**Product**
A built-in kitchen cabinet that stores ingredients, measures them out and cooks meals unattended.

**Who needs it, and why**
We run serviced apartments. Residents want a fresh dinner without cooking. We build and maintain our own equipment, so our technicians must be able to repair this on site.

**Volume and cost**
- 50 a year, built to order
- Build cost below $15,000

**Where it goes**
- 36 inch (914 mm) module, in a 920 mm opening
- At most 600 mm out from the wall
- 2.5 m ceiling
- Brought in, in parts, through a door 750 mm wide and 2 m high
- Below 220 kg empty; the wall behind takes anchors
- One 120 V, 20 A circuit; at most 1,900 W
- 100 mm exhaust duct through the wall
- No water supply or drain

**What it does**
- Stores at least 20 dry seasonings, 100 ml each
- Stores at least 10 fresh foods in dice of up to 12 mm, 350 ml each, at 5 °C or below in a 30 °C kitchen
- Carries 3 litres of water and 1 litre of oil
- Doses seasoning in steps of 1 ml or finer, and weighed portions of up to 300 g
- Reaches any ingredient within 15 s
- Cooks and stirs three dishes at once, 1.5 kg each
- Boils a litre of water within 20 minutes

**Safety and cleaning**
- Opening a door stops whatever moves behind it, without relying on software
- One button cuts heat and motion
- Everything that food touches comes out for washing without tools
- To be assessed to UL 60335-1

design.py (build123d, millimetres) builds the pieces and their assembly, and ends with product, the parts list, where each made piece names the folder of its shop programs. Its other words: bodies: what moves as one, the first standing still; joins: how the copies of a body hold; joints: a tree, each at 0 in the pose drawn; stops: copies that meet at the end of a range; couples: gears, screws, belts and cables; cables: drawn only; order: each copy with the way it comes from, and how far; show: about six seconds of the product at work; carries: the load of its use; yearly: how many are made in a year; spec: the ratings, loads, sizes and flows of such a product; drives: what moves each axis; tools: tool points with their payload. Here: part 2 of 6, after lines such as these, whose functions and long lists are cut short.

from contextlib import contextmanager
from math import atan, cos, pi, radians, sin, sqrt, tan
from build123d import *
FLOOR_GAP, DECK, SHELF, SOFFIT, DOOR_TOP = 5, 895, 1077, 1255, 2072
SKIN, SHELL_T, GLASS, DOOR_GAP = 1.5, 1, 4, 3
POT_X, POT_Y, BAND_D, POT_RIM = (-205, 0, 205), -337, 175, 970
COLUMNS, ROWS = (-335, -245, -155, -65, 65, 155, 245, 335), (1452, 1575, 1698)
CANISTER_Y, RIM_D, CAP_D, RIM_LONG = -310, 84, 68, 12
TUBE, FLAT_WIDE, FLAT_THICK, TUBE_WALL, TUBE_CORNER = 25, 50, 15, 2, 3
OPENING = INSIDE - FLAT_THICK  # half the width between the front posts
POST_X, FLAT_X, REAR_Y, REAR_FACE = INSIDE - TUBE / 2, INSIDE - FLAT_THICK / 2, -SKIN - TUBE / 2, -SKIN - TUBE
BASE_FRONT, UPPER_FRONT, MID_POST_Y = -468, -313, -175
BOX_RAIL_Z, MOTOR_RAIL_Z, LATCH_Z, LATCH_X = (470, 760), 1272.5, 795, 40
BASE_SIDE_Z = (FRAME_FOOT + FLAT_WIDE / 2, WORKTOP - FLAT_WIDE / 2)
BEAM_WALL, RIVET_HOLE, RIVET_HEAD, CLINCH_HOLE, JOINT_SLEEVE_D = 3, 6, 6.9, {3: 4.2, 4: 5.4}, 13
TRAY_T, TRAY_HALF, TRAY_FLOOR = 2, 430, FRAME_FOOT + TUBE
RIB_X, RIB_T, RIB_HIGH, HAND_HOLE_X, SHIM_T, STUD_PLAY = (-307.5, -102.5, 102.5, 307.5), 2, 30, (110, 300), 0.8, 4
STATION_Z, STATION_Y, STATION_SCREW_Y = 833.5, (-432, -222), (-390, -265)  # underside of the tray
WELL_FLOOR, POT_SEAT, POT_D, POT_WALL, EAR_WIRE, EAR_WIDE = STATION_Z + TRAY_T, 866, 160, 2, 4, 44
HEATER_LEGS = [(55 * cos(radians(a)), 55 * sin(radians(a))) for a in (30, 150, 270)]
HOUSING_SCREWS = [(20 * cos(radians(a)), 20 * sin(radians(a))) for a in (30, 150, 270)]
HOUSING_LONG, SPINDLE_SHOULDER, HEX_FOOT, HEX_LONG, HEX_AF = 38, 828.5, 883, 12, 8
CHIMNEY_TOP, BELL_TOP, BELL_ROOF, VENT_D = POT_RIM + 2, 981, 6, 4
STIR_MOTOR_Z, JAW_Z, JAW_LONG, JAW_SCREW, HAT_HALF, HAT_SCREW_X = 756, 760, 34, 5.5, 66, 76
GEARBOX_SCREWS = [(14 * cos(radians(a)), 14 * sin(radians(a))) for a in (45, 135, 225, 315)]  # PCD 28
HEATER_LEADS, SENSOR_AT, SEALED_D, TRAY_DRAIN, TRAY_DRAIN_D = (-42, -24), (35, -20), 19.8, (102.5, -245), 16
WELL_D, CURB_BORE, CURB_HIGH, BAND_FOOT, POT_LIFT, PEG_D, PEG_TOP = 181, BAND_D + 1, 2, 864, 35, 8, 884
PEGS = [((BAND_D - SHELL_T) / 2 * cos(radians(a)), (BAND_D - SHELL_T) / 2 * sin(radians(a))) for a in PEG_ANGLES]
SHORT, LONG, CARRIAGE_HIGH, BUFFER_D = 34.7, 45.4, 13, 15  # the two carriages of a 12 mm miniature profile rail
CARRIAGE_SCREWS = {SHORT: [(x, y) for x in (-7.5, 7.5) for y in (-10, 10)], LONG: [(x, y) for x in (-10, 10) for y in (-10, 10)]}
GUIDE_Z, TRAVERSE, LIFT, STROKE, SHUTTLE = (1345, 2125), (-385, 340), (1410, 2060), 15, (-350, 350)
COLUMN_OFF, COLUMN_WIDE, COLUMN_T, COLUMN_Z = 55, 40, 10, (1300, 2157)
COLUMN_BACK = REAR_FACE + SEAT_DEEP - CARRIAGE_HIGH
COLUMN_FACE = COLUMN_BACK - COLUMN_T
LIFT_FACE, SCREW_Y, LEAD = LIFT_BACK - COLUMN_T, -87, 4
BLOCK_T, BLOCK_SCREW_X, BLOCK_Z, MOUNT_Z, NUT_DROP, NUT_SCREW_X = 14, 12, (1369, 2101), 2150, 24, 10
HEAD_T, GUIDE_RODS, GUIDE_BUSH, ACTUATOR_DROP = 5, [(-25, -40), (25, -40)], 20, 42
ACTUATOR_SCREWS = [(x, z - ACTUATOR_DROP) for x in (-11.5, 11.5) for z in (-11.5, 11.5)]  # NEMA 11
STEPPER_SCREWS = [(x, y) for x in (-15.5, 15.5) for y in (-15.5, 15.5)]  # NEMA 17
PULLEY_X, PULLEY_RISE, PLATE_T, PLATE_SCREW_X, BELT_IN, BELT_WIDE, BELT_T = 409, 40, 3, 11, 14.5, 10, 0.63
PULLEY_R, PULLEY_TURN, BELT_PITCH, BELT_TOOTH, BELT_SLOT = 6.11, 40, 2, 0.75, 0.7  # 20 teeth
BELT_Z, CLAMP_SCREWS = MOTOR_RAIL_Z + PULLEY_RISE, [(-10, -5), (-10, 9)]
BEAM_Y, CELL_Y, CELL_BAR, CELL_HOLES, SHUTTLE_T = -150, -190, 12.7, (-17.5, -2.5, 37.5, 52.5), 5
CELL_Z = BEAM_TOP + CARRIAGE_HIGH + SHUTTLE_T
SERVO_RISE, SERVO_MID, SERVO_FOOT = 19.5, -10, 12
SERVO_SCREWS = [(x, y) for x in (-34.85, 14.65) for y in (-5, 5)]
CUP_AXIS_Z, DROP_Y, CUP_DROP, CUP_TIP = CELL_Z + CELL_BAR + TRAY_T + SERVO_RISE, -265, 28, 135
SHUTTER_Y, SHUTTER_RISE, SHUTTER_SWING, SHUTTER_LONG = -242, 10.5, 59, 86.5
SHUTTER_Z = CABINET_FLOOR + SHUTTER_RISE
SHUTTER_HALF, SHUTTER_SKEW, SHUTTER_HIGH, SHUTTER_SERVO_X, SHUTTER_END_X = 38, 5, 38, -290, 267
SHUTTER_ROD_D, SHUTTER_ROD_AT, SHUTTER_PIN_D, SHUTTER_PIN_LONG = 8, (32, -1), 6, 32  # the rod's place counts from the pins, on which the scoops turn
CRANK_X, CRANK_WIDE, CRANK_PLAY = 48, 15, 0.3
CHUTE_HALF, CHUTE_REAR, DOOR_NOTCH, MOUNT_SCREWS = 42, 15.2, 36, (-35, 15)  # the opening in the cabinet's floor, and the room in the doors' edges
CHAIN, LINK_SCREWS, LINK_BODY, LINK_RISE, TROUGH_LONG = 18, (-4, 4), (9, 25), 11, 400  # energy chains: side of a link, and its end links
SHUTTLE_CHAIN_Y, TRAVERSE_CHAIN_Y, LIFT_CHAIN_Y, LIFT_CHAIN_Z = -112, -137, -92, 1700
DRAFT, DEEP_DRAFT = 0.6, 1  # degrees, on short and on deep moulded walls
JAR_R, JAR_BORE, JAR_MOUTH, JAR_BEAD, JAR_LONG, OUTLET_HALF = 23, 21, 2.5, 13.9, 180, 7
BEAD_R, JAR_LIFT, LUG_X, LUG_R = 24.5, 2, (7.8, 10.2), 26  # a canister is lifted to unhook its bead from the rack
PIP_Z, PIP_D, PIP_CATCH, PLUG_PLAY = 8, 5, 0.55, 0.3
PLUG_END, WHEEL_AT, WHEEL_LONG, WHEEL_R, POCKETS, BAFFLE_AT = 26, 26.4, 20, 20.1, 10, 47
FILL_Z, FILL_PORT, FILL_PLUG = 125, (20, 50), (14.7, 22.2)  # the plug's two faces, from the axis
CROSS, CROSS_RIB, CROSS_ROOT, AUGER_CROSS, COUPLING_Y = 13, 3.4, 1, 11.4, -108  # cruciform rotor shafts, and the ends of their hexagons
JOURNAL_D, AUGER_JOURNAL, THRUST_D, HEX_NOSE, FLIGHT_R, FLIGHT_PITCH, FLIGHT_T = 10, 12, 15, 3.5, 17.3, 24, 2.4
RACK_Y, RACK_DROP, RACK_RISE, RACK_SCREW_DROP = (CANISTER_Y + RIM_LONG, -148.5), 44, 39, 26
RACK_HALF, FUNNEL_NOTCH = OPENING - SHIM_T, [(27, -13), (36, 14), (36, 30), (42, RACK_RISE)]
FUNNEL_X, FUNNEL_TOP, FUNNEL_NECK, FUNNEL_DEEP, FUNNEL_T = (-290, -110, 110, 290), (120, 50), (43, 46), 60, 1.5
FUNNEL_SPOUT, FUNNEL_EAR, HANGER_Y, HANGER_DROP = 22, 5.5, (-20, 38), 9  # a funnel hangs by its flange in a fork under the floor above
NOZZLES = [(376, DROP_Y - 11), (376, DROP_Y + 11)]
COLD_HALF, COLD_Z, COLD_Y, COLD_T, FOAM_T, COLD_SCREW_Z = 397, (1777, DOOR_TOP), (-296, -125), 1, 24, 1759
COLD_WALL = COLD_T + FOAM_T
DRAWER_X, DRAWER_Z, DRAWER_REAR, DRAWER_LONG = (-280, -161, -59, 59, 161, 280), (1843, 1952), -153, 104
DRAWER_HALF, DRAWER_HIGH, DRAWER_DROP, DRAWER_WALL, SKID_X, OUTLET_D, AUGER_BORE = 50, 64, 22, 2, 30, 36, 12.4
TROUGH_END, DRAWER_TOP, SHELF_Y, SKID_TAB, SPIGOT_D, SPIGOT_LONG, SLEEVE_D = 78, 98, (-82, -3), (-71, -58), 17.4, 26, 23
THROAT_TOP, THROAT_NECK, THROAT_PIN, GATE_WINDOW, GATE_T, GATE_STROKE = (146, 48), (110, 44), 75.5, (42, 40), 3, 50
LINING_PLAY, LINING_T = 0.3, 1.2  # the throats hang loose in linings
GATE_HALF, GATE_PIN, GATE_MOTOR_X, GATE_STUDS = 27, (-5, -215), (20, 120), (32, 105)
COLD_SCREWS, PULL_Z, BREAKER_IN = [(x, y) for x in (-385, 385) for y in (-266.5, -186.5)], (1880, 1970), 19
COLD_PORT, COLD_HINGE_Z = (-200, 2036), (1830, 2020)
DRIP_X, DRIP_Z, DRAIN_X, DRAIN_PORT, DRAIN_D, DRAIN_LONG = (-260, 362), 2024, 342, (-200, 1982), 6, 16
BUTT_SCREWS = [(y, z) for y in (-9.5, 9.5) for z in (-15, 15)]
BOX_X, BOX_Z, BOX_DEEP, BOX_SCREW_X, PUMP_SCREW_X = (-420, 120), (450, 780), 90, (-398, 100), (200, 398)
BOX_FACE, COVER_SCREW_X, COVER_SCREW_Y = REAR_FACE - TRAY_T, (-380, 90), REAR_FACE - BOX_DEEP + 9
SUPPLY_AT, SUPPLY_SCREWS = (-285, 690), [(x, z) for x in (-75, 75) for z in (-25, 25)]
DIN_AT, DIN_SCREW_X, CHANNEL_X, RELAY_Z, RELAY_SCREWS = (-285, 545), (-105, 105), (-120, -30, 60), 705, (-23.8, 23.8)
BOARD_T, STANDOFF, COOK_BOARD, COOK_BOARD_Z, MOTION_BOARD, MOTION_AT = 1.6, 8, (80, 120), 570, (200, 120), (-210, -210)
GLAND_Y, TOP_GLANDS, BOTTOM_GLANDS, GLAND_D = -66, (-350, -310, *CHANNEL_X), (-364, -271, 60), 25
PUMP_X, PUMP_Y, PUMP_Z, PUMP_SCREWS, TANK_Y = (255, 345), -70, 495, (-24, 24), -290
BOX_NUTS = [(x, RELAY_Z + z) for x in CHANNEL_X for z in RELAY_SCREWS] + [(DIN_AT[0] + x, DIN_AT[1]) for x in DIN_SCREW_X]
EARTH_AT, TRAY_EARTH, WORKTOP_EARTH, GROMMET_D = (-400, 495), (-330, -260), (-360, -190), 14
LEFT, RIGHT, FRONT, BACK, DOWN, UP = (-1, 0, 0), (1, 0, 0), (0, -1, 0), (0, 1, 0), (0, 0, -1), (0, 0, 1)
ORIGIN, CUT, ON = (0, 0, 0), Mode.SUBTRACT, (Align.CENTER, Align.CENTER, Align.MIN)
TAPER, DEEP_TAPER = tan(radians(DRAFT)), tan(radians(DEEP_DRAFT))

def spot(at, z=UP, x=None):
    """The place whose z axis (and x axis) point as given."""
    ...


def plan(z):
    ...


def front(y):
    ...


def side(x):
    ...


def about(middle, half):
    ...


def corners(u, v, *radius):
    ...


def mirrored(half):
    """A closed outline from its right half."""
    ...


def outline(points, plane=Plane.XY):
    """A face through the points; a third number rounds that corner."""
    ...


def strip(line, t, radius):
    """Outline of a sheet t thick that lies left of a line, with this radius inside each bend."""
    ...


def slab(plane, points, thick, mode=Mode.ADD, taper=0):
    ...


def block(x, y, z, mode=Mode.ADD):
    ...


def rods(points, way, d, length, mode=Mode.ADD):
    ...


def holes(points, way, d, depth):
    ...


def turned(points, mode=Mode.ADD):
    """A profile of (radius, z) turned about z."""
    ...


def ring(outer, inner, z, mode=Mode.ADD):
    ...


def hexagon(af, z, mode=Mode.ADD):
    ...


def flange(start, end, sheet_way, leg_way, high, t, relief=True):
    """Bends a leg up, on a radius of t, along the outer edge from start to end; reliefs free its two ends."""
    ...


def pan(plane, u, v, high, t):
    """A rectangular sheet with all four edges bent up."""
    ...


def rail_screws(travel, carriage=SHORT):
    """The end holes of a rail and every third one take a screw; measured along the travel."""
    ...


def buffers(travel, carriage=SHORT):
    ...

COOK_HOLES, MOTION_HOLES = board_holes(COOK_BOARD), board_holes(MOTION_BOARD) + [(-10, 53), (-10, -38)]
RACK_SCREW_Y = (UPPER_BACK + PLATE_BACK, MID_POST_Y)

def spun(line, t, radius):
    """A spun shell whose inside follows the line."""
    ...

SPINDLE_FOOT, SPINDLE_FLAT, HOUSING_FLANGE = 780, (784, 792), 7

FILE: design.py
SPINDLE = [(0, SPINDLE_FOOT), (3.5, SPINDLE_FOOT), (4, SPINDLE_FOOT + 0.5), (4, SPINDLE_SHOULDER), (4.7, SPINDLE_SHOULDER), (5, SPINDLE_SHOULDER + 0.6),
           (5, HEX_FOOT + HEX_LONG - 1), (4, HEX_FOOT + HEX_LONG), (0, HEX_FOOT + HEX_LONG)]
SPINDLE = [(r, z - SPINDLE_FOOT) for r, z in SPINDLE]
HOUSING = [(11.3, 3), (14.5, 3), (15, 2.5), (15, 0), (25, 0), (25, -HOUSING_FLANGE), (15, -HOUSING_FLANGE), (15, -HOUSING_LONG), (11.3, -HOUSING_LONG), (10.995, 0.3 - HOUSING_LONG),
           (10.995, 7 - HOUSING_LONG), (9.5, 7 - HOUSING_LONG), (9.5, -12), (10.995, -12), (10.995, 2.7)]
BELL_FOOT = POT_SEAT + POT_WALL + 2
BELL_HIGH, STEM_LONG = BELL_TOP - BELL_FOOT, BELL_TOP - HEX_FOOT
BELL = [(11, 0), (14, 0), (14, BELL_HIGH - 2), (12, BELL_HIGH), (4.05, BELL_HIGH), (4.05, BELL_HIGH - BELL_ROOF), (11, BELL_HIGH - BELL_ROOF)]
STEM = [(4.05, 0), (6.5, 0), (7, 0.5), (7, STEM_LONG - BELL_ROOF), (4, STEM_LONG - BELL_ROOF), (4, STEM_LONG), (0, STEM_LONG), (0, 18), (4.05, 18)]
VENT_Z = BELL_HIGH - BELL_ROOF - VENT_D


def make_station_tray():
    """Leads spills to its drain. Its corners, the housings and all screws through it are sealed with silicone"""
    half = OPENING - SHIM_T
    with BuildPart() as tray:
        slab(plan(0), corners(about(0, half), STATION_Y), TRAY_T)
        for y, way in zip(STATION_Y, (BACK, FRONT)):
            flange((-half, y, 0), (half, y, 0), way, UP, 22, TRAY_T)
        for s in (-1, 1):
            flange((s * half, STATION_Y[0], 0), (s * half, STATION_Y[1], 0), (-s, 0, 0), UP, 44, TRAY_T)
        holes([(-half, y, BASE_SIDE_Z[1] - STATION_Z) for y in STATION_SCREW_Y], RIGHT, 4.5, 2 * half)
        holes([(x, POT_Y, 0) for x in POT_X], UP, 30.3, TRAY_T)
        holes([(x + dx, POT_Y + dy, 0) for x in POT_X for dx, dy in (HEATER_LEADS, SENSOR_AT)], UP, GLAND_D, TRAY_T)
        holes([(x + dx, POT_Y + dy, 0) for x in POT_X for dx, dy in HEATER_LEGS + HOUSING_SCREWS + PEGS] + [(*TRAY_EARTH, 0)], UP, 4.5, TRAY_T)
        holes([(x + dx, POT_Y, 0) for x in POT_X for dx in about(0, HAT_SCREW_X)], UP, CLINCH_HOLE[4], TRAY_T)
        holes([(*TRAY_DRAIN, 0)], UP, TRAY_DRAIN_D + 0.1, TRAY_T)
    return tray.part


def make_tray_drain():
    with BuildPart() as stub:
        ring(TRAY_DRAIN_D, TRAY_DRAIN_D - 2, (-25, 0))
    return stub.part


def make_spindle_housing():
    with BuildPart() as housing:
        turned(HOUSING)
        holes([(x, y, 0) for x, y in HOUSING_SCREWS], DOWN, 4, HOUSING_FLANGE)
    return housing.part


def make_stirrer_spindle():
    with BuildPart() as spindle:
        turned(SPINDLE)
        with BuildSketch(plan(HEX_FOOT - SPINDLE_FOOT)):
            Circle(6)
            RegularPolygon(HEX_AF / 2, 6, major_radius=False, mode=CUT)
        extrude(amount=HEX_LONG, mode=CUT)
        block((3.5, 5), (-4, 4), [z - SPINDLE_FOOT for z in SPINDLE_FLAT], CUT)
    return spindle.part


def make_stirrer_bell():
    with BuildPart() as bell:
        turned(BELL)
        holes([(0, -14, VENT_Z)], BACK, VENT_D, 28)  # so that it can't siphon
    return bell.part


def make_stirrer_stem():
    """Reaches down the pot's chimney to the spindle's hexagon."""
    with BuildPart() as stem:
        turned(STEM)
        hexagon(HEX_AF + 0.1, (0, HEX_LONG), CUT)
        holes([(0, 0, STEM_LONG)], DOWN, 4, 8)
    return stem.part


def make_stirrer_blade():
    """Sweeps 2 mm clear of the pot's floor and wall."""
    reach = POT_D / 2 - POT_WALL - 2
    with BuildPart() as blade:
        slab(front(1.5), [(14, 0), (reach, 0, 3), (reach, 72, 4), (reach - 14, 72, 4), (reach - 14, 18, 8), (14, 26)], 3)
    return blade.part


def make_motor_bracket():
    deep = STIR_MOTOR_Z - STATION_Z
    with BuildPart() as bracket:
        slab(front(22), strip([(-HAT_SCREW_X - 9, -TRAY_T), (-HAT_HALF, -TRAY_T), (-HAT_HALF, deep), (HAT_HALF, deep), (HAT_HALF, -TRAY_T),
                               (HAT_SCREW_X + 9, -TRAY_T)], TRAY_T, TRAY_T), 44)
        holes([(0, 0, deep)], UP, 22.3, TRAY_T)
        holes([(x, y, deep) for x, y in GEARBOX_SCREWS], UP, 3.4, TRAY_T)
        holes([(x, 0, 0) for x in about(0, HAT_SCREW_X)], DOWN, 5, TRAY_T)  # with play to line the motor up
    return bracket.part


# ---------------------------------------------------------------- selector
BLOCK_REACH = COLUMN_FACE - SCREW_Y


def counterbored(points, way, through, d=3.4, head=6, sunk=3.2):
    holes(points, way, d, through)
    holes(points, way, head, sunk)


def belt_plate(top):
    slab(plan(0), corners(about(0, 21), (-PULLEY_RISE - 10, top), 4), PLATE_T)
    holes([(x, -PULLEY_RISE, 0) for x in about(0, PLATE_SCREW_X)], UP, 4.5, PLATE_T)


def make_motor_plate():
    with BuildPart() as plate:
        belt_plate(21)
        holes([ORIGIN], UP, 22.3, PLATE_T)
        holes([(x, y, 0) for x, y in STEPPER_SCREWS], UP, 3.4, PLATE_T)
    return plate.part


def make_idler_plate():
    with BuildPart() as plate:
        belt_plate(12)
        with BuildSketch():
            SlotOverall(15, 5.3)  # to tighten the belt
        extrude(amount=PLATE_T, mode=CUT)
    return plate.part


def make_column():
    """Lies with its face on z = 0 and its length along x, which counts from the floor."""
    with BuildPart() as column:
        block(COLUMN_Z, about(0, COLUMN_WIDE / 2), (-COLUMN_T, 0))
        counterbored([(z + dz, dx, 0) for z in GUIDE_Z for dx, dz in CARRIAGE_SCREWS[LONG]], DOWN, COLUMN_T)
        holes([(z, 0, 0) for z in rail_screws(LIFT)], DOWN, 3, COLUMN_T)
        holes([(z, 0, 0) for z in buffers(LIFT)], DOWN, 4, COLUMN_T)
        holes([(z, x, 0) for z in (*BLOCK_Z, MOUNT_Z) for x in about(0, BLOCK_SCREW_X)], DOWN, 4.5, COLUMN_T)
        holes([(BELT_Z + z, -x, 0) for x, z in CLAMP_SCREWS], DOWN, 4.5, COLUMN_T)
        holes([(LIFT_CHAIN_Z + z, -COLUMN_WIDE / 2, -COLUMN_T / 2) for z in LINK_SCREWS], BACK, 3, 6)
    return column.part


def lug(half, back, nose, thick, screw_x):
    """A block round the lift screw, tapped in its rear face."""
    slab(plan(-thick / 2), mirrored([(half, back), (half, -nose, 5)]), thick)
    holes([(x, back, 0) for x in about(0, screw_x)], FRONT, 4, 8)


def make_bearing_block():
    with BuildPart() as part:
        lug(18, BLOCK_REACH, 16, BLOCK_T, BLOCK_SCREW_X)
        holes([(0, 0, BLOCK_T / 2)], DOWN, 19, BLOCK_T)
        holes([(0, 0, BLOCK_T / 2)], DOWN, 21.99, 7)
    return part.part


def make_lift_motor_mount():
    with BuildPart() as part:
        lug(21, BLOCK_REACH, SCREW_Y - TRAVERSE_CHAIN_Y + CHAIN / 2, COLUMN_T, BLOCK_SCREW_X)  # its nose draws the traverse's chain
        holes([(x, TRAVERSE_CHAIN_Y - SCREW_Y, COLUMN_T / 2) for x in LINK_SCREWS], DOWN, 3, COLUMN_T)
        holes([(0, 0, COLUMN_T / 2)], DOWN, 22.1, COLUMN_T)
        holes([(x, y, COLUMN_T / 2) for x, y in STEPPER_SCREWS], DOWN, 3.4, COLUMN_T)
    return part.part


def make_nut_block():
    with BuildPart() as part:
        lug(COLUMN_WIDE / 2, LIFT_FACE - SCREW_Y, 14, BLOCK_T, NUT_SCREW_X)
        holes([(COLUMN_WIDE / 2, LIFT_CHAIN_Y - SCREW_Y, z) for z in LINK_SCREWS], LEFT, 3, 5)
        holes([(0, 0, BLOCK_T / 2)], DOWN, 14.1, BLOCK_T)
        holes([(x, 0, BLOCK_T / 2) for x in about(0, NUT_SCREW_X + 0.5)], DOWN, 3, BLOCK_T)
    return part.part


def make_lift_plate():
    """Hooks under the dosing gearhead; its face is on z = 0 and the spindle at the origin."""
    with BuildPart() as plate:
        slab(plan(0), [(-34, -60, 5), (34, -60, 5), (34, -32, 6), (COLUMN_OFF + 18, -32, 4), (COLUMN_OFF + 18, 16, 4), (26, 16, 4), (26, -23, 6), (-34, -23, 4)], -COLUMN_T)
        counterbored([(COLUMN_OFF + dx, dz, 0) for dz, dx in CARRIAGE_SCREWS[SHORT]], DOWN, COLUMN_T)
        counterbored([(x, z, 0) for x, z in ACTUATOR_SCREWS], DOWN, COLUMN_T, 2.9, 5, 3)
        holes([(0, -ACTUATOR_DROP, 0)], DOWN, 22.1, COLUMN_T)
        holes([(x, z, 0) for x, z in GUIDE_RODS], DOWN, 8, COLUMN_T)
        holes([(x, -NUT_DROP, 0) for x in about(COLUMN_OFF, NUT_SCREW_X)], DOWN, 4.5, COLUMN_T)
    return plate.part


def make_head_plate():
    with BuildPart() as plate:
        slab(plan(0), mirrored([(33, -50, 6), (33, -30, 6), (19, -16, 8), (19, 19, 6)]), -HEAD_T)
        holes([ORIGIN], DOWN, 22.1, HEAD_T)
        holes([(x, y, 0) for x, y in GEARBOX_SCREWS] + [(0, -ACTUATOR_DROP, 0)], DOWN, 3.4, HEAD_T)
        holes([(x, z, 0) for x, z in GUIDE_RODS], DOWN, 6, HEAD_T)
    return plate.part


CLIP_AT, CLIP_T = HEAD_T + GUIDE_BUSH + STROKE, 0.7
GUIDE_ROD = [(0, -1.5), (4, -1.5), (4, 0), (3.02, 0), (3.02, HEAD_T - 0.5), (2.99, HEAD_T), (2.99, CLIP_AT), (2.5, CLIP_AT), (2.5, CLIP_AT + CLIP_T + 0.05),
             (2.99, CLIP_AT + CLIP_T + 0.05), (2.99, CLIP_AT + 2.6), (2.6, CLIP_AT + 3), (0, CLIP_AT + 3)]  # the head takes the pull of the clip
SOCKET_LONG, SOCKET_SCREW = 24, 5
SOCKET = [(4.1, 0), (7.5, 0), (8, 0.5), (8, SOCKET_LONG - 0.5), (7.5, SOCKET_LONG), (7, SOCKET_LONG), (4.1, SOCKET_LONG - 2.9)]


def make_guide_rod():
    with BuildPart() as rod:
        turned(GUIDE_ROD)
    return rod.part


def make_drive_socket():
    """Takes the 8 mm hexagon of a canister or drawer, and finds it from 2 mm off."""
    with BuildPart() as socket:
        turned(SOCKET)
        hexagon(HEX_AF + 0.2, (0, SOCKET_LONG), CUT)
        holes([(0, 8, SOCKET_SCREW)], FRONT, 4, 8)
    return socket.part


def belt_grip(x, y, back, way):
    """A slot for the back of the belt, at z = back, with grooves for its teeth on the side given."""
    block(x, y, (back, back + way * BELT_SLOT), CUT)
    for at in range(x[0] + BELT_PITCH, x[1], BELT_PITCH):
        block(about(at, 0.6), y, (back, back + way * (BELT_SLOT + BELT_TOOTH)), CUT)


def make_traverse_clamp():
    """The belt's two ends are pushed in from the side."""
    belt = REAR_FACE + BELT_IN - COLUMN_BACK
    with BuildPart() as clamp:
        block((-45, -3), (0, 9), (-11, 15))
        block((-45, -17), (9, belt + BELT_WIDE / 2 + 1), (0, 14))
        belt_grip((-45, -17), (belt - BELT_WIDE / 2, 40), PULLEY_R + BELT_T, -1)
        holes([(x, 0, z) for x, z in CLAMP_SCREWS], BACK, 2.7, 9)
    return clamp.part


# ---------------------------------------------------------------- shuttle, cup and shutters
CUP_T, CUP_BEND, HORN_FACE, HORN_SCREWS = 0.8, 5, 17.5, (-7, 7)
CUP_LINE = [(0, 0), (37, 0), (39.2, 62)]
CUP_REACH = CELL_Y - SERVO_FOOT - HORN_FACE - DROP_Y


def make_shuttle_plate():
    y, link = CELL_Y - BEAM_Y, SHUTTLE_CHAIN_Y - BEAM_Y
    with BuildPart() as plate:
        slab(plan(0), [(-16, link + CHAIN / 2, 3), (16, link + CHAIN / 2, 3), (16, -14, 4), (60, -24, 4), (60, y - 8, 3), (30, y - 8, 3), (30, y + 9, 3),
                       (-30, -22, 3), (-30, -12, 3), (-16, -12, 3)], SHUTTLE_T)  # the tail trips the home switch
        holes([(x, dy, 0) for x, dy in CARRIAGE_SCREWS[SHORT]], UP, 3.4, SHUTTLE_T)
        holes([(x, y, 0) for x in CELL_HOLES[2:]], UP, 4.5, SHUTTLE_T)
        holes([(x, link, 0) for x in LINK_SCREWS], UP, 3, SHUTTLE_T)
    return plate.part


def make_shuttle_clamp():
    belt, run = TUBE / 2 - BELT_IN, BELT_Z - CELL_Z - PULLEY_R
    with BuildPart() as clamp:
        block((-13, 13), (-14, belt + BELT_WIDE / 2 + 1), (0, 8))
        belt_grip((-13, 13), (belt - BELT_WIDE / 2, 10), run - BELT_T, 1)
        holes([(x, y, 0) for x, y in CARRIAGE_SCREWS[SHORT] if y < 0], UP, 3.4, 8)
    return clamp.part


def make_cell_spacer():
    """Keeps the servo's bracket clear of the load cell's waist."""
    with BuildPart() as spacer:
        slab(plan(0), corners((CELL_HOLES[0] - 5, CELL_HOLES[1] + 5), about(0, CELL_BAR / 2), 2), TRAY_T)
        holes([(x, 0, 0) for x in CELL_HOLES[:2]], UP, 4.5, TRAY_T)
    return spacer.part


def make_chain_trough():
    half = CHAIN / 2 + 2
    with BuildPart() as trough:
        slab(side(15), strip([(-half, 10), (-half, 0), (half, 0), (half, 10)], SHELL_T, SHELL_T), -TROUGH_LONG)
    return trough.part


def make_servo_bracket():
    with BuildPart() as bracket:
        slab(side(SERVO_MID - 32), strip([(16, 0), (-SERVO_RISE, 0), (-SERVO_RISE, -SERVO_FOOT - 9)], TRAY_T, TRAY_T), 64)
        block(about(SERVO_MID - 0.1, 20.5), about(0, 10.3), (-TRAY_T, 0), CUT)
        holes([(x, y, 0) for x, y in SERVO_SCREWS], DOWN, 4.5, TRAY_T)
        holes([(x, -SERVO_RISE, -SERVO_FOOT) for x in CELL_HOLES[:2]], BACK, 4.5, TRAY_T)
    return bracket.part


def make_cup_holder():
    """Drawn from the servo's horn; the cup's stud slides into the slot."""
    under = -CUP_DROP - SKIN
    with BuildPart() as holder:
        slab(side(-15), strip([(-CUP_REACH - 14, under), (0, under), (0, 12)], SKIN, SKIN), 30)
        holes([(x, 0, 0) for x in (0, *HORN_SCREWS)], FRONT, 3.4, SKIN)
        slab(plan(under), mirrored([(2.9, -CUP_REACH - 15), (2.9, 2.9 - CUP_REACH, 2.5)]), SKIN, CUT)
    return holder.part


def make_cup():
    with BuildPart() as cup:
        spun(CUP_LINE, CUP_T, CUP_BEND)
    return cup.part


SHUTTER_FLOOR, RAMP, RAMP_RISE, LUG_SCREW, HOOD_LONG = SOFFIT - SHUTTER_Z, 12, 16, (-8, 14), 27
WALL_FRONT, WALL_TOP = 4 - SHUTTER_LONG, SHUTTER_FLOOR + SHUTTER_HIGH


def make_shutter():
    """The floor of a scoop. Shut, it laps over the edges of its opening and takes the dose from the cup, which so falls only 40 mm;
    then it tips, and the dose slides from rest into the middle of the pot."""
    ramp = [(-SHUTTER_LONG, SHUTTER_FLOOR), (RAMP, SHUTTER_FLOOR), (RAMP + RAMP_RISE, SHUTTER_FLOOR + RAMP_RISE)]
    lap, door = CHUTE_HALF + 5, UPPER_FRONT - SHUTTER_Y - 3
    with BuildPart() as flap:
        slab(side(0.5 - CHUTE_HALF), strip(ramp[::-1], SHELL_T, SHELL_T), 2 * CHUTE_HALF - 1)
        slab(plan(SHUTTER_FLOOR), corners(about(0, lap), (door, -8), 2), -SHELL_T)
        for s in (-1, 1):
            block((s * (DOOR_NOTCH - 2), s * lap), (-SHUTTER_LONG, door), about(SHUTTER_FLOOR, 2), CUT)
    return flap.part


def make_shutter_wall():
    """x runs back from the pin. The scoop comes off for washing along the slot, once its two thumb screws are out."""
    foot = RAMP - 0.15
    with BuildPart() as wall:
        slab(plan(0), [(WALL_FRONT, SHUTTER_FLOOR), (foot, SHUTTER_FLOOR, 1.5), (foot + RAMP_RISE, SHUTTER_FLOOR + RAMP_RISE), (6, WALL_TOP, 4), (WALL_FRONT, WALL_TOP)], SHELL_T)
        with BuildSketch():
            with Locations((15, 15)):
                SlotCenterToCenter(30 * sqrt(2), 6.3, rotation=45)
        extrude(amount=SHELL_T, mode=CUT)
        holes([(*LUG_SCREW, 0)], UP, 3.2, SHELL_T)
    return wall.part


def make_shutter_hood():
    """Closes the scoop's mouth to a spout."""
    def edge(along):
        skew = radians(SHUTTER_SKEW)
        return SHUTTER_HALF + SHELL_T * cos(skew) + along * sin(skew), along * cos(skew)

    with BuildPart() as hood:
        slab(plan(WALL_TOP), mirrored([edge(WALL_FRONT + 0.5), edge(WALL_FRONT + HOOD_LONG)]), SHELL_T)
    return hood.part


def make_shutter_lug():
    with BuildPart() as lug:
        slab(plan(0), [(6.5, -6.5, 5), (6.5, 6, 4), (-3, 19.5, 4), (-13.5, 19.5, 4), (-13.5, 8, 4), (-6, -6.5, 4)], TRAY_T)
        holes([ORIGIN], UP, 6.4, TRAY_T)
        holes([(*LUG_SCREW, 0)], UP, 3, TRAY_T)
    return lug.part


def make_shutter_mount():
    """A bridge over the servo, drawn from its flange."""
    middle = SERVO_MID - 0.1
    with BuildPart() as mount:
        slab(plan(-20), corners(about(middle, 30), (-SHUTTER_RISE, 14), 1), 20)
        block(about(middle, 20.5), (-SHUTTER_RISE, 10.3), (-20, 0), CUT)
        holes([(x, y, 0) for x, y in SERVO_SCREWS], DOWN, 2.7, 9)
        holes([(x, -SHUTTER_RISE, -14) for x in MOUNT_SCREWS], BACK, 2.7, 11)
    return mount.part


SHUTTER_ROD = about(0, POT_X[2] + CRANK_X + PLATE_T + 3)


def make_shutter_rod():
    """Passes behind the scoops, so that nothing lies across the food's way."""
    with BuildPart() as rod:
        Cylinder(SHUTTER_ROD_D / 2, SHUTTER_ROD[1] - SHUTTER_ROD[0], align=ON)
    return rod.part


def make_shutter_crank():
    """Joins a pin to the rod."""
    with BuildPart() as crank:
        with BuildSketch():
            SlotCenterPoint(Vector(SHUTTER_ROD_AT) / 2, SHUTTER_ROD_AT, CRANK_WIDE)
        extrude(amount=PLATE_T)
        holes([ORIGIN], UP, SHUTTER_PIN_D + CRANK_PLAY, PLATE_T)
        holes([(*SHUTTER_ROD_AT, 0)], UP, SHUTTER_ROD_D + CRANK_PLAY, PLATE_T)
    return crank.part


def make_shutter_pin():
    """Ends flush in its lug. The welding jig holds all six in line by their free ends; the outer two are the journals."""
    with BuildPart() as pin:
        Cylinder(SHUTTER_PIN_D / 2, SHUTTER_PIN_LONG, align=ON)
    return pin.part


def make_shutter_bearing():
    with BuildPart() as bearing:
        slab(plan(-5), mirrored([(14, -SHUTTER_RISE), (14, 8, 6)]), 10)
        holes([(0, 0, 5)], DOWN, 6.1, 10)
        holes([(x, -SHUTTER_RISE, 0) for x in (-9, 9)], BACK, 2.7, 11)
    return bearing.part


# ---------------------------------------------------------------- canisters: z runs back from the face, y points down
def jar_outside(z):
    return JAR_R - abs(z - JAR_BEAD) * DEEP_TAPER


def jar_bore(z):
    return JAR_BORE - (z - JAR_MOUTH) * DEEP_TAPER


RIM_BORE, RIM_HOLLOW = 2 * JAR_R + 1.4, 31  # leaves the jar's mouth room to spring
RIM = [(CAP_D / 2 + 0.15, 0), (RIM_D / 2 - 3, 0), (RIM_D / 2, 3), (RIM_D / 2, RIM_LONG), (RIM_BORE / 2, RIM_LONG), (RIM_BORE / 2, RIM_LONG - 3),
       (RIM_HOLLOW, RIM_LONG - 3), (RIM_HOLLOW, JAR_MOUTH), (CAP_D / 2 + 0.15, JAR_MOUTH)]
JAR_STEP, JAR_END = BAFFLE_AT + 1, JAR_LONG - 2.5
JAR_SKIN = [(jar_outside(JAR_MOUTH), JAR_MOUTH), (JAR_R, JAR_BEAD), (BEAD_R, JAR_BEAD), (BEAD_R - 0.05, JAR_BEAD + 1), (jar_outside(JAR_BEAD + 6), JAR_BEAD + 6),
            (jar_outside(JAR_LONG), JAR_LONG, 3), (7.6, JAR_LONG), (7.5, JAR_LONG + 3)]
JAR_HOLLOW = [(5.15, JAR_LONG + 3), (5.21, JAR_END), (jar_bore(JAR_END) - 0.6, JAR_END, 0.8), (jar_bore(JAR_STEP) - 0.6, JAR_STEP),
              (jar_bore(JAR_STEP), JAR_STEP), (JAR_BORE, JAR_MOUTH)]
PLUG_R, PLUG_BORE = jar_bore(PIP_Z) - PLUG_PLAY, JAR_BORE - 2.8


def make_canister_rim():
    """The grip: it lies captive between the cap and the jar's lugs."""
    with BuildPart() as rim:
        turned(RIM)
    return rim.part


def make_canister_cap():
    """The plug closes the jar; two ribs key it in the jar's slit, so that its pips always click home"""
    high = PLUG_PLAY + PIP_CATCH
    with BuildPart() as cap:
        turned([(0, 0), (CAP_D / 2, 0), (CAP_D / 2, JAR_MOUTH), (JAR_BORE - PLUG_PLAY, JAR_MOUTH), (jar_bore(PLUG_END) - PLUG_PLAY, PLUG_END),
                (PLUG_BORE + 0.3, PLUG_END), (PLUG_BORE, JAR_MOUTH, 1), (0, JAR_MOUTH)])
        with Locations(*[spot((s * (PLUG_R - 0.3), 0, PIP_Z), (s, 0, 0)) for s in (-1, 1)]):
            Cone(PIP_D / 2 + 0.4, PIP_D / 2 + 0.1 - high, high + 0.3, align=ON)
        for x in about(0, OUTLET_HALF - 0.85):
            slab(plan(JAR_MOUTH), corners(about(x, 0.95), (JAR_BORE - 2.2, JAR_R - 1)), PLUG_END - JAR_MOUTH - 2, taper=DRAFT)
    return cap.part


def fill_port(more, above):
    with BuildSketch(front(-above)) as port:
        with Locations((0, FILL_Z)):
            SlotOverall(FILL_PORT[1] + more, FILL_PORT[0] + more, rotation=90)
    return port.sketch


def make_canister_jar():
    """Its bead hooks behind the rack's wall; two lugs beside the outlet take the torque. It is filled through the port in its top."""
    with BuildPart() as jar:
        turned(JAR_SKIN + JAR_HOLLOW)
        for s in (-1, 1):
            block([s * x for x in LUG_X], (JAR_R - 3, LUG_R), (RIM_LONG + 0.2, JAR_BEAD + 2.8))
        slab(front(LUG_R), mirrored([(OUTLET_HALF + JAR_STEP * TAPER, 0), (OUTLET_HALF, JAR_STEP)]), 10, CUT)
        holes([(-LUG_R, 0, PIP_Z)], RIGHT, PIP_D, 2 * LUG_R)
        extrude(fill_port(0, 10), LUG_R, mode=CUT)
    return jar.part


def make_fill_plug():
    with BuildPart() as plug:
        extrude(fill_port(0.6, FILL_PLUG[0]), FILL_PLUG[1] - FILL_PLUG[0])
    return plug.part


def cross(wide, rib):
    return mirrored([(rib / 2, -wide / 2), (rib / 2, -rib / 2), (wide / 2, -rib / 2), (wide / 2, rib / 2), (rib / 2, rib / 2), (rib / 2, wide / 2)])


def rotor_section(wide, play, *root):
    """A web with a rib on each side; the ribs are staggered, so that no lump forms where they meet."""
    x, web, high = wide / 2 + play, CROSS_RIB / 2 + play, wide / 2 - 0.7 + play
    half = [(x, -web), (x, web), (CROSS_RIB + play, web, *root), (CROSS_RIB + play, high), (-play, high), (-play, web, *root)]
    return half + [(-u, -v, *radius) for u, v, *radius in half]

def make_dosing_wheel():
    """Each pocket carries 0.75 ml from the baffle's window to the outlet."""
    with BuildPart() as wheel:
        turned([(0, 0), (WHEEL_R, 0), (WHEEL_R, 2.5), (15.6, 2.5), (15.4, WHEEL_LONG), (13.8, WHEEL_LONG), (13.6, 2.5, 0.8), (0, 2.5)])
        slab(plan(2.5), rotor_section(CROSS, 2.6), WHEEL_LONG - 2.5, taper=DRAFT)
        for k in range(POCKETS):
            slab(plan(2.5).rotated((0, 0, 360 * (k + 0.5) / POCKETS + 90)), corners((14.5, WHEEL_R - 0.05), (-1, 1)), WHEEL_LONG - 2.5, taper=DRAFT)
        slab(plan(WHEEL_LONG), rotor_section(CROSS, 0.4), 2.5 - WHEEL_LONG, CUT, taper=DRAFT)
    return wheel.part


def make_baffle():
    with BuildPart() as baffle:
        with BuildSketch():
            Circle(jar_bore(JAR_STEP) - 0.15)
            with Locations((0, JAR_BORE - 2)):
                Rectangle(2 * OUTLET_HALF - 0.4, 6)
            Circle(CROSS / 2 + 0.6, mode=CUT)
            with Locations((JAR_BORE - 2, 0)):
                RectangleRounded(10, 20, 2, mode=CUT)  # window, a quarter turn above the outlet
        extrude(amount=1)
    return baffle.part


def rotor_core(long, start):
    return [(0, start + 2), (2.05, start + 2), (2.25, long), (0, long)]


def disc(d, z):
    turned([(0, z[0] - 0.1), (d / 2, z[0]), (d / 2, z[1]), (0, z[1] + 0.1)])


def rotor_end(long, d, start, clip):
    """A round journal from start, with a groove for a DIN 6799 clip of size 8, and a cored hexagon with a tapered nose."""
    shoulder = long - HEX_LONG - 2
    turned([(0, start - 0.1), (d / 2, start), (d / 2, clip - 0.12), (4, clip - 0.08), (4, clip + 1.08), (d / 2, clip + 1.12), (d / 2, shoulder), (0, shoulder + 0.1)])
    hexagon(HEX_AF, (shoulder, long - HEX_NOSE))
    with BuildSketch(plan(long - HEX_NOSE)) as nose:
        RegularPolygon(HEX_AF / 2, 6, major_radius=False)
    extrude(nose.sketch, HEX_NOSE, taper=16)
    turned(rotor_core(long, start), CUT)


AGITATOR_AT, AUGER_AT = WHEEL_AT + 2.7, DRAWER_REAR - DRAWER_LONG + 1.5
AGITATOR_CLIP, AUGER_CLIP = JAR_LONG + 3.2, DRAWER_REAR + SPIGOT_LONG + 0.2
AGITATOR_LONG, AUGER_LONG = COUPLING_Y - CANISTER_Y - AGITATOR_AT, COUPLING_Y - AUGER_AT
AGITATOR_COLLAR, AUGER_COLLAR = JAR_END - AGITATOR_AT - 0.2, DRAWER_REAR - DRAWER_WALL - 1.7 - AUGER_AT
AGITATOR_NECK, AUGER_NECK = AGITATOR_COLLAR - 1, AUGER_CLIP - AUGER_AT - 3  # where the rear journals begin


def make_agitator():
    """Skewed paddles push the stock to the baffle; the clip behind the jar takes the coupling's push."""
    with BuildPart() as part:
        slab(plan(0), rotor_section(CROSS, 0, CROSS_ROOT), AGITATOR_NECK)
        for k, z in enumerate(range(28, 140, 18)):
            way, under_plug = (-1) ** k, abs(AGITATOR_AT + z - FILL_Z) < FILL_PORT[1] / 2 + 6
            slab(Plane((0, 0, z), x_dir=(cos(radians(30)), 0, -way * sin(radians(30))), z_dir=(0, way, 0)),
                 corners(about(0, CROSS / 2), about(0, FLIGHT_T / 2)), 12.5 if under_plug else 15.5, taper=DRAFT)
        disc(CROSS + 0.8, (BAFFLE_AT - AGITATOR_AT - 0.3, BAFFLE_AT - AGITATOR_AT + 1.7))  # fills the baffle's hole
        disc(THRUST_D, (AGITATOR_COLLAR - 2, AGITATOR_COLLAR))
        rotor_end(AGITATOR_LONG, JOURNAL_D, AGITATOR_NECK, AGITATOR_CLIP - AGITATOR_AT)
    return part.part


def make_rack():
    """Once the two canisters beside it are out, a funnel comes forward through the notch in the front wall."""
    with BuildPart() as rack:
        slab(plan(-RACK_DROP), corners(about(0, RACK_HALF), RACK_Y), SKIN)
        for y, way in zip(RACK_Y, (BACK, FRONT)):
            flange((-RACK_HALF, y, -RACK_DROP), (RACK_HALF, y, -RACK_DROP), way, UP, RACK_DROP + RACK_RISE, SKIN)
        for s in (-1, 1):
            flange((s * RACK_HALF, RACK_Y[0], -RACK_DROP), (s * RACK_HALF, RACK_Y[1], -RACK_DROP), (-s, 0, 0), UP, 28, SKIN)
        holes([(-RACK_HALF, y, -RACK_SCREW_DROP) for y in RACK_SCREW_Y], RIGHT, 4.5, 2 * RACK_HALF)
        rear = jar_outside(RACK_Y[1] - SKIN - CANISTER_Y)
        for y, way, seat, passage in ((RACK_Y[0], BACK, JAR_R, BEAD_R + 0.3), (RACK_Y[1], FRONT, rear, rear + 0.5)):  # keyholes
            holes([(x, y, 0) for x in COLUMNS], way, 2 * seat, SKIN)
            holes([(x, y, JAR_LIFT) for x in COLUMNS], way, 2 * passage, SKIN)
        for x in COLUMNS:
            block(about(x, LUG_X[1] + 0.3), about(RACK_Y[0], SKIN), (-LUG_R - 0.5, -JAR_R / 2), CUT)
        for x in FUNNEL_X:
            slab(front(RACK_Y[0] + SKIN), [(x + dx, z) for dx, z in mirrored(FUNNEL_NOTCH)], SKIN, CUT)
        floor_openings((FUNNEL_TOP[0] - 6, FUNNEL_TOP[1] - 6), -RACK_DROP, SKIN)
        holes([(x, y, -RACK_DROP) for x, y in NOZZLES], UP, 5.3, SKIN)
    return rack.part


def floor_openings(size, z, thick):
    for x in FUNNEL_X:
        slab(plan(z), corners(about(x, size[0] / 2), about(DROP_Y, size[1] / 2), 4), thick, CUT)


FUNNEL_LEVELS = [(FUNNEL_T, FUNNEL_TOP), (-1, [side - 0.1 for side in FUNNEL_TOP]), (-FUNNEL_DEEP, FUNNEL_NECK),
                 (-FUNNEL_DEEP - FUNNEL_SPOUT, [side - 0.6 for side in FUNNEL_NECK])]
THROAT_LEVELS = [(FUNNEL_T, THROAT_TOP), (-1, [side - 0.1 for side in THROAT_TOP]), (1 - COLD_WALL, THROAT_NECK),
                 (-COLD_WALL - COLD_T - 2, [side - 0.1 for side in THROAT_NECK])]


def hopper(levels, inset=0, mode=Mode.ADD):
    """The outside of a hopper, or its inside when set in by the wall."""
    loft([outline(corners(about(0, x / 2 - inset), about(0, y / 2 - inset), 5 - inset), plan(z)) for z, (x, y) in levels], ruled=True, mode=mode)


def make_funnel():
    """Its neck is over three times as wide as the 12 mm dice that the drawers take; two toes drop over the front of its hanger."""
    x, y = FUNNEL_TOP[0] / 2 + FUNNEL_EAR, FUNNEL_TOP[1] / 2 + 2
    with BuildPart() as funnel:
        slab(plan(0), corners(about(0, x), about(0, y), 3), FUNNEL_T)
        for s in (-1, 1):
            block((s * (x - 4), s * (x - 1)), (HANGER_Y[0] - 2, HANGER_Y[0] - 0.3), (-2, 0))
        hopper(FUNNEL_LEVELS)
        hopper(FUNNEL_LEVELS, FUNNEL_T + 0.2, CUT)
    return funnel.part


def make_funnel_hanger():
    """A fork, open to the front, whose two flanges are bonded under a floor."""
    web = FUNNEL_TOP[0] / 2 + FUNNEL_EAR + 1.4
    with BuildPart() as hanger:
        slab(front(HANGER_Y[1]), strip([(web + 12, 0), (web, 0), (web, -HANGER_DROP), (-web, -HANGER_DROP), (-web, 0), (-web - 12, 0)], SHELL_T, SHELL_T),
             HANGER_Y[1] - HANGER_Y[0])
        slab(plan(-HANGER_DROP), corners(about(0, FUNNEL_TOP[0] / 2 + 0.4), (HANGER_Y[0] - 10, FUNNEL_TOP[1] / 2 + 0.4), 5), -SHELL_T, CUT)
    return hanger.part


# ---------------------------------------------------------------- cold box and drawers
COLD_IN_X, COLD_IN_Z = about(0, COLD_HALF - COLD_WALL), (COLD_Z[0] + COLD_WALL, COLD_Z[1] - COLD_WALL)
COLD_ROOM_X, COLD_ROOM_Z = about(0, COLD_HALF - COLD_WALL - COLD_T), (COLD_IN_Z[0] + COLD_T, COLD_IN_Z[1] - COLD_T)
GASKET_T, COLD_DOOR_T = 3, 16
GATE_Z = COLD_ROOM_Z[0] + FUNNEL_T + SHELL_T
COLD_SEAM = COLD_Y[0] - COLD_T - GASKET_T / 2


def cold_openings(throat=THROAT_TOP):
    holes([(x, COLD_Y[1], z) for x in DRAWER_X for z in DRAWER_Z], FRONT, SLEEVE_D, COLD_WALL + COLD_T)
    holes([(COLD_HALF, *COLD_PORT), (COLD_WALL + COLD_T - COLD_HALF, *COLD_PORT), (COLD_HALF, *DRAIN_PORT)], LEFT, GROMMET_D, COLD_WALL + COLD_T)
    floor_openings([side + 2 * (LINING_PLAY + LINING_T) + 0.2 for side in throat], COLD_Z[0], COLD_WALL + COLD_T)


def hinge_screws(leaf, x):
    """The screws of one leaf of the cold door's hinges: 1 on the box, -1 on the door."""
    return [(x, COLD_SEAM + dy, at + dz) for at in COLD_HINGE_Z for dy, dz in BUTT_SCREWS if dy * leaf > 0]


def hinge_grooves(y):
    """Room in a foam core for the hinges' nuts."""
    for _, _, z in hinge_screws(1, 0):
        block((-COLD_HALF, 6 - COLD_HALF), y, about(z, 4), CUT)


def make_cold_shell():
    with BuildPart() as shell:
        pan(front(COLD_Y[1]), about(0, COLD_HALF), COLD_Z, COLD_Y[1] - COLD_Y[0], COLD_T)
        cold_openings(THROAT_NECK)
        holes([(*at, COLD_Z[0]) for at in COLD_SCREWS], UP, CLINCH_HOLE[4], COLD_T)
        holes([(MOTION_AT[0] + x, MOTION_AT[1] + y, COLD_Z[1]) for x, y in MOTION_HOLES], DOWN, 4.2, COLD_T)
        holes(hinge_screws(1, -COLD_HALF), RIGHT, CLINCH_HOLE[3], COLD_T)
    return shell.part


def make_cold_liner():
    with BuildPart() as liner:
        pan(front(COLD_Y[1] - COLD_WALL), COLD_IN_X, COLD_IN_Z, COLD_Y[1] - COLD_WALL - COLD_Y[0], COLD_T)
        cold_openings()
    return liner.part


def cold_rim(inset):
    return corners(about(0, COLD_HALF - inset), (COLD_Z[0] + inset, COLD_Z[1] - inset), 2)


def make_cold_frame():
    """Lies under the magnetic gasket, and touches the warm shell only."""
    with BuildPart() as frame:
        slab(front(COLD_Y[0]), cold_rim(0), COLD_T)
        slab(front(COLD_Y[0]), cold_rim(BREAKER_IN), COLD_T, CUT)
    return frame.part


def make_cold_breaker():
    """A plastic strip between frame and liner, so that no metal leads heat in."""
    with BuildPart() as breaker:
        slab(front(COLD_Y[0]), cold_rim(BREAKER_IN), COLD_T)
        slab(front(COLD_Y[0]), cold_rim(COLD_WALL + COLD_T), COLD_T, CUT)
    return breaker.part


def make_cold_door():
    with BuildPart() as door:
        pan(Plane((0, COLD_Y[0] - COLD_T - GASKET_T - COLD_DOOR_T, 0), x_dir=UP, z_dir=BACK), COLD_Z, about(0, COLD_HALF), COLD_DOOR_T, COLD_T)
        holes(hinge_screws(-1, -COLD_HALF), RIGHT, CLINCH_HOLE[3], COLD_T)
    return door.part


def make_cold_door_pull():
    """Fingers hook behind its lip; it is drawn from the door's front right edge."""
    with BuildPart() as pull:
        slab(plan(PULL_Z[0]), strip([(0, COLD_DOOR_T), (0, 0), (21, 0)], SKIN, SKIN), PULL_Z[1] - PULL_Z[0])
    return pull.part


def make_cold_bracket():
    half = (RACK_SCREW_Y[1] - RACK_SCREW_Y[0]) / 2
    with BuildPart() as bracket:
        slab(front(half + 12), strip([(0, -30), (0, 0), (-66, 0)], TRAY_T, TRAY_T), 2 * half + 24)
        holes([(0, y, COLD_SCREW_Z - COLD_Z[0]) for y in about(0, half)], LEFT, 4.5, TRAY_T)
        holes([(x - OPENING, y - sum(RACK_SCREW_Y) / 2, 0) for x, y in COLD_SCREWS if x > 0], DOWN, 5.5, TRAY_T)
    return bracket.part


def make_shelf_runner():
    with BuildPart() as runner:
        slab(front(36), strip([(0, -14), (0, 0), (-14, 0)], SKIN, SKIN), 72)
    return runner.part


def make_drawer_shelf():
    """Cold air and the gate's lead pass behind it."""
    with BuildPart() as shelf:
        slab(side(COLD_ROOM_X[0] + 1), strip([(SHELF_Y[1], -12), (SHELF_Y[1], 0), (SHELF_Y[0], 0), (SHELF_Y[0], -12)], SKIN, SKIN), 2 * COLD_ROOM_X[1] - 2)
        for x in (middle + dx for middle in DRAWER_X for dx in about(0, SKID_X)):
            block(about(x, 1.3), (SKID_TAB[0] - 0.8, SKID_TAB[1] + 0.5), (-SKIN, 0), CUT)
    return shelf.part


BARREL_R = OUTLET_D / 2 + DRAWER_WALL


def drawer_ends(inset):
    """The trough from the side, its outside or its hollow; the front wall leans out over the barrel."""
    lean, knee = (DRAWER_HIGH + DRAWER_DROP) * DEEP_TAPER + 0.1, BARREL_R + 3
    return [(-inset - lean, -DRAWER_DROP), (-inset, DRAWER_HIGH), (1.1 * inset - DRAWER_TOP, DRAWER_HIGH), (1.1 * inset - DRAWER_TOP + 0.05, DRAWER_HIGH - 2.5),
            (inset - TROUGH_END, knee + inset / 4), (inset + lean / 2 - TROUGH_END, -DRAWER_DROP)]


def drawer_form(inset):
    """The trough's outside, or its hollow when set in by the wall; y is 0 at the rear wall and negative toward the front."""
    trough, slope = BARREL_R + 0.5 - inset, radians(35)
    apex, shoulder = -trough / sin(slope), DRAWER_HALF - inset - 0.7
    with BuildPart() as form:
        slab(front(0), mirrored([(0, apex, trough), (shoulder, apex + shoulder / tan(slope), 12 - inset), (DRAWER_HALF - inset, DRAWER_HIGH)]), DRAWER_LONG)
        slab(side(-DRAWER_HALF), drawer_ends(inset), 2 * DRAWER_HALF, Mode.INTERSECT)
    return form.part


def taper_pin(y, way, d, long, grows, mode=Mode.ADD):
    """A round form along y with draft: it widens or narrows as it goes."""
    with Locations(spot((0, y, 0), way)):
        Cone(d / 2, d / 2 + grows * long * TAPER, long, align=ON, mode=mode)


def drawer_bores(mode):
    taper_pin(2 * DRAWER_WALL - TROUGH_END, FRONT, OUTLET_D, DRAWER_LONG - TROUGH_END + 2 * DRAWER_WALL, 1, mode)
    taper_pin(-2 * DRAWER_WALL, BACK, AUGER_BORE - 0.1, SPIGOT_LONG + 2 * DRAWER_WALL, 1, mode)


def make_drawer():
    """Its spigot plugs a sleeve in the rear wall, which seals the box and holds the drawer down against the auger's torque."""
    with BuildPart() as drawer:
        add(drawer_form(0))
        for x in about(0, SKID_X):  # skids, each with a tab that drops into the shelf
            slab(plan(15), corners(about(x, 1.3), (5 - TROUGH_END, -4)), -15 - DRAWER_DROP, taper=DRAFT)
            block(about(x, 0.9), SKID_TAB, (-DRAWER_DROP - 2, -DRAWER_DROP))
        taper_pin(DRAWER_WALL - TROUGH_END, FRONT, 2 * BARREL_R + 0.3, DRAWER_LONG - TROUGH_END + DRAWER_WALL, -1)
        taper_pin(-DRAWER_WALL, BACK, SPIGOT_D + 0.5, SPIGOT_LONG + DRAWER_WALL, -1)
        add(drawer_form(DRAWER_WALL), mode=CUT)
        drawer_bores(CUT)
    return drawer.part


def make_auger():
    """A closed right-hand flight of skewed half discs and webs, which a two-part mould can draw."""
    skew, step = atan(FLIGHT_PITCH / 4 / FLIGHT_R), FLIGHT_PITCH / 2
    with BuildPart() as part:
        for k in range(int(AUGER_COLLAR / step) - 1):
            way, z = (-1) ** k, (k + 0.6) * step
            slab(Plane((0, 0, z), x_dir=(cos(skew), 0, -way * sin(skew)), z_dir=(0, way, 0)), corners(about(0, FLIGHT_R + 2), about(0, FLIGHT_T / 2)), FLIGHT_R, taper=DRAFT)
            slab(front(1), [(0, z), (-way * FLIGHT_R, z + step / 2), (0, z + step)], 2)
        rods([ORIGIN], UP, 2 * FLIGHT_R, AUGER_COLLAR, Mode.INTERSECT)
        slab(plan(0), rotor_section(AUGER_CROSS, 0, CROSS_ROOT), AUGER_NECK + 1)
        disc(THRUST_D, (AUGER_COLLAR - 2, AUGER_COLLAR))
        disc(AUGER_JOURNAL, (AUGER_COLLAR + 2, AUGER_COLLAR + 4))  # front journal, which also closes the spigot
        rotor_end(AUGER_LONG, AUGER_JOURNAL, AUGER_NECK, AUGER_CLIP - AUGER_AT)
    return part.part


FLAP_SKIN = 0.6


def make_outlet_flap():
    """A cap that is stretched over the barrel; its thin, slit skin opens when the auger pushes."""
    with BuildPart() as flap:
        turned([(0, 0), (BARREL_R + 1.3, 0), (BARREL_R + 1.5, 12), (BARREL_R - 0.35, 12), (BARREL_R - 0.5, FLAP_SKIN), (0, FLAP_SKIN)])
        slab(plan(0), cross(OUTLET_D, 1), FLAP_SKIN, CUT)
    return flap.part


def make_throat_lining():
    """Bonded into the cold box's floor, it closes off the foam, so that the throat can lift out for washing."""
    levels = [(0, THROAT_TOP), *THROAT_LEVELS[1:3], (-COLD_WALL - COLD_T, THROAT_NECK)]
    with BuildPart() as lining:
        hopper(levels, -LINING_PLAY - LINING_T)
        hopper(levels, -LINING_PLAY, CUT)
    return lining.part


def make_floor_throat():
    """Hangs loose in its lining in the cold box's floor; two pins place the valve's frame."""
    with BuildPart() as throat:
        slab(plan(0), corners(about(0, THROAT_PIN + 3), about(0, GATE_HALF), 3), FUNNEL_T)
        rods([(x, 0, FUNNEL_T) for x in about(0, THROAT_PIN)], UP, 3, SHELL_T - 0.1)
        hopper(THROAT_LEVELS)
        hopper(THROAT_LEVELS, FUNNEL_T + 0.2, CUT)
    return throat.part


GATE_TAIL = about(GATE_PIN[0], 8)


def gate_windows(shift, more, thick):
    for x in DRAWER_X:
        slab(plan(0), corners(about(x + shift, (GATE_WINDOW[0] + more) / 2), about(0, (GATE_WINDOW[1] + more) / 2), 3), thick, CUT)


def make_valve_frame():
    """The gate's seat, with a window under each pair of drawers; the gap in its rear edge stops the gate's tail. Both lift out for washing."""
    half = COLD_ROOM_X[1] - 1
    with BuildPart() as frame:
        slab(side(-half), strip([(-GATE_HALF, 6), (-GATE_HALF, 0), (GATE_HALF, 0), (GATE_HALF, 6)], SHELL_T, SHELL_T), 2 * half)
        block((GATE_TAIL[0] - GATE_STROKE, GATE_TAIL[1]), (GATE_HALF - 2.5, GATE_HALF), (0, 6), CUT)
        gate_windows(0, 0, SHELL_T)
        holes([(x + dx, 0, 0) for x in FUNNEL_X for dx in about(0, THROAT_PIN)], UP, 3.6, SHELL_T)
    return frame.part


def make_chute_valve():
    """A slide gate, drawn shut: it keeps the cold in, and is driven open while a drawer doses."""
    half, tail, reach = GATE_HALF - 2.2, GATE_PIN[1] - DROP_Y, DRAWER_X[-1] + GATE_WINDOW[0] / 2 + 9
    with BuildPart() as valve:
        slab(plan(0), [(-reach, -half, 3), (reach + GATE_STROKE, -half, 3), (reach + GATE_STROKE, half, 3), (GATE_TAIL[1], half), (GATE_TAIL[1], tail + 7, 4),
                       (GATE_TAIL[0], tail + 7, 4), (GATE_TAIL[0], half), (-reach, half, 3)], GATE_T)
        gate_windows(GATE_STROKE, 1, GATE_T)
        holes([(GATE_PIN[0], tail, 0)], UP, 4.4, GATE_T)
    return valve.part


def make_drip_tray():
    """Catches the evaporator's melt water; its corners are welded shut"""
    with BuildPart() as tray:
        pan(plan(0), DRIP_X, (DRAWER_REAR - DRAWER_LONG - 5, COLD_Y[1] - COLD_WALL - COLD_T), 7, COLD_T)
        holes([(DRAIN_X, DRAIN_PORT[0], 0)], UP, DRAIN_D + 0.1, COLD_T)
    return tray.part


def make_drain_stub():
    with BuildPart() as stub:
        ring(DRAIN_D, DRAIN_D - 1, (-DRAIN_LONG, 0))
    return stub.part


# ---------------------------------------------------------------- electrics and pumps
def make_electrical_box():
    def back(points, d):
        holes([(x, REAR_FACE, z) for x, z in points], FRONT, d, TRAY_T)

    with BuildPart() as box:
        pan(front(REAR_FACE), BOX_X, BOX_Z, BOX_DEEP, TRAY_T)
        back([(x, z) for x in BOX_SCREW_X for z in BOX_RAIL_Z] + [(SUPPLY_AT[0] + x, SUPPLY_AT[1] + z) for x, z in SUPPLY_SCREWS], 4.5)
        back(BOX_NUTS, CLINCH_HOLE[4])
        back([EARTH_AT], 4.5)
        back([(at + x, COOK_BOARD_Z + z) for at in CHANNEL_X for x, z in COOK_HOLES], 4.2)
        holes([(x, COVER_SCREW_Y, BOX_Z[0]) for x in COVER_SCREW_X], UP, CLINCH_HOLE[4], BOX_Z[1] - BOX_Z[0])
        holes([(x, GLAND_Y, BOX_Z[1]) for x in TOP_GLANDS], DOWN, GLAND_D, TRAY_T)
        holes([(x, GLAND_Y, BOX_Z[0]) for x in BOTTOM_GLANDS], UP, GLAND_D, TRAY_T)
    return box.part


def make_box_cover():
    with BuildPart() as cover:
        pan(Plane((0, REAR_FACE - BOX_DEEP - 2, 0), x_dir=UP, z_dir=BACK), (BOX_Z[0] - 1, BOX_Z[1] + 1), (BOX_X[0] - 1.5, BOX_X[1] + 1.5), 20, 1)
        holes([(x, COVER_SCREW_Y, BOX_Z[0] - 1) for x in COVER_SCREW_X], UP, 4.5, BOX_Z[1] - BOX_Z[0] + 2)
        with BuildSketch(front(REAR_FACE - BOX_DEEP)):  # vents, too narrow for a finger
            with Locations([(x, z) for x in (-330, -220, -110, 0) for z in (490, 505, 725, 740)]):
                SlotOverall(80, 4)
        extrude(amount=2, mode=CUT)
    return cover.part


def make_pump_bracket():
    with BuildPart() as bracket:
        slab(side(PUMP_SCREW_X[0] - 12), strip([(REAR_FACE, BOX_RAIL_Z[0] - 12), (REAR_FACE, PUMP_Z), (PUMP_Y - 32, PUMP_Z)], TRAY_T, TRAY_T),
             PUMP_SCREW_X[1] - PUMP_SCREW_X[0] + 24)
        holes([(x, REAR_FACE, BOX_RAIL_Z[0]) for x in PUMP_SCREW_X], FRONT, 4.5, TRAY_T)
        holes([(x, PUMP_Y, PUMP_Z) for x in PUMP_X], DOWN, 30, TRAY_T)
        holes([(x + dx, PUMP_Y, PUMP_Z) for x in PUMP_X for dx in PUMP_SCREWS], DOWN, CLINCH_HOLE[3], TRAY_T)
    return bracket.part


def bare_board(size, screws):
    with BuildPart() as board:
        Box(*size, BOARD_T, align=ON)
        holes([(x, y, 0) for x, y in screws], UP, 3.2, BOARD_T)
    return board.part


def make_cook_board():
    return bare_board(COOK_BOARD, COOK_HOLES)


def make_motion_board():
    return bare_board(MOTION_BOARD, MOTION_HOLES)


# ---------------------------------------------------------------- bought to size
def pane(plane, points, thick, bores=()):
    with BuildPart() as part:
        slab(plane, points, thick)
        for at in bores:
            holes([at], UP, WELL_D, thick)
    return part.part
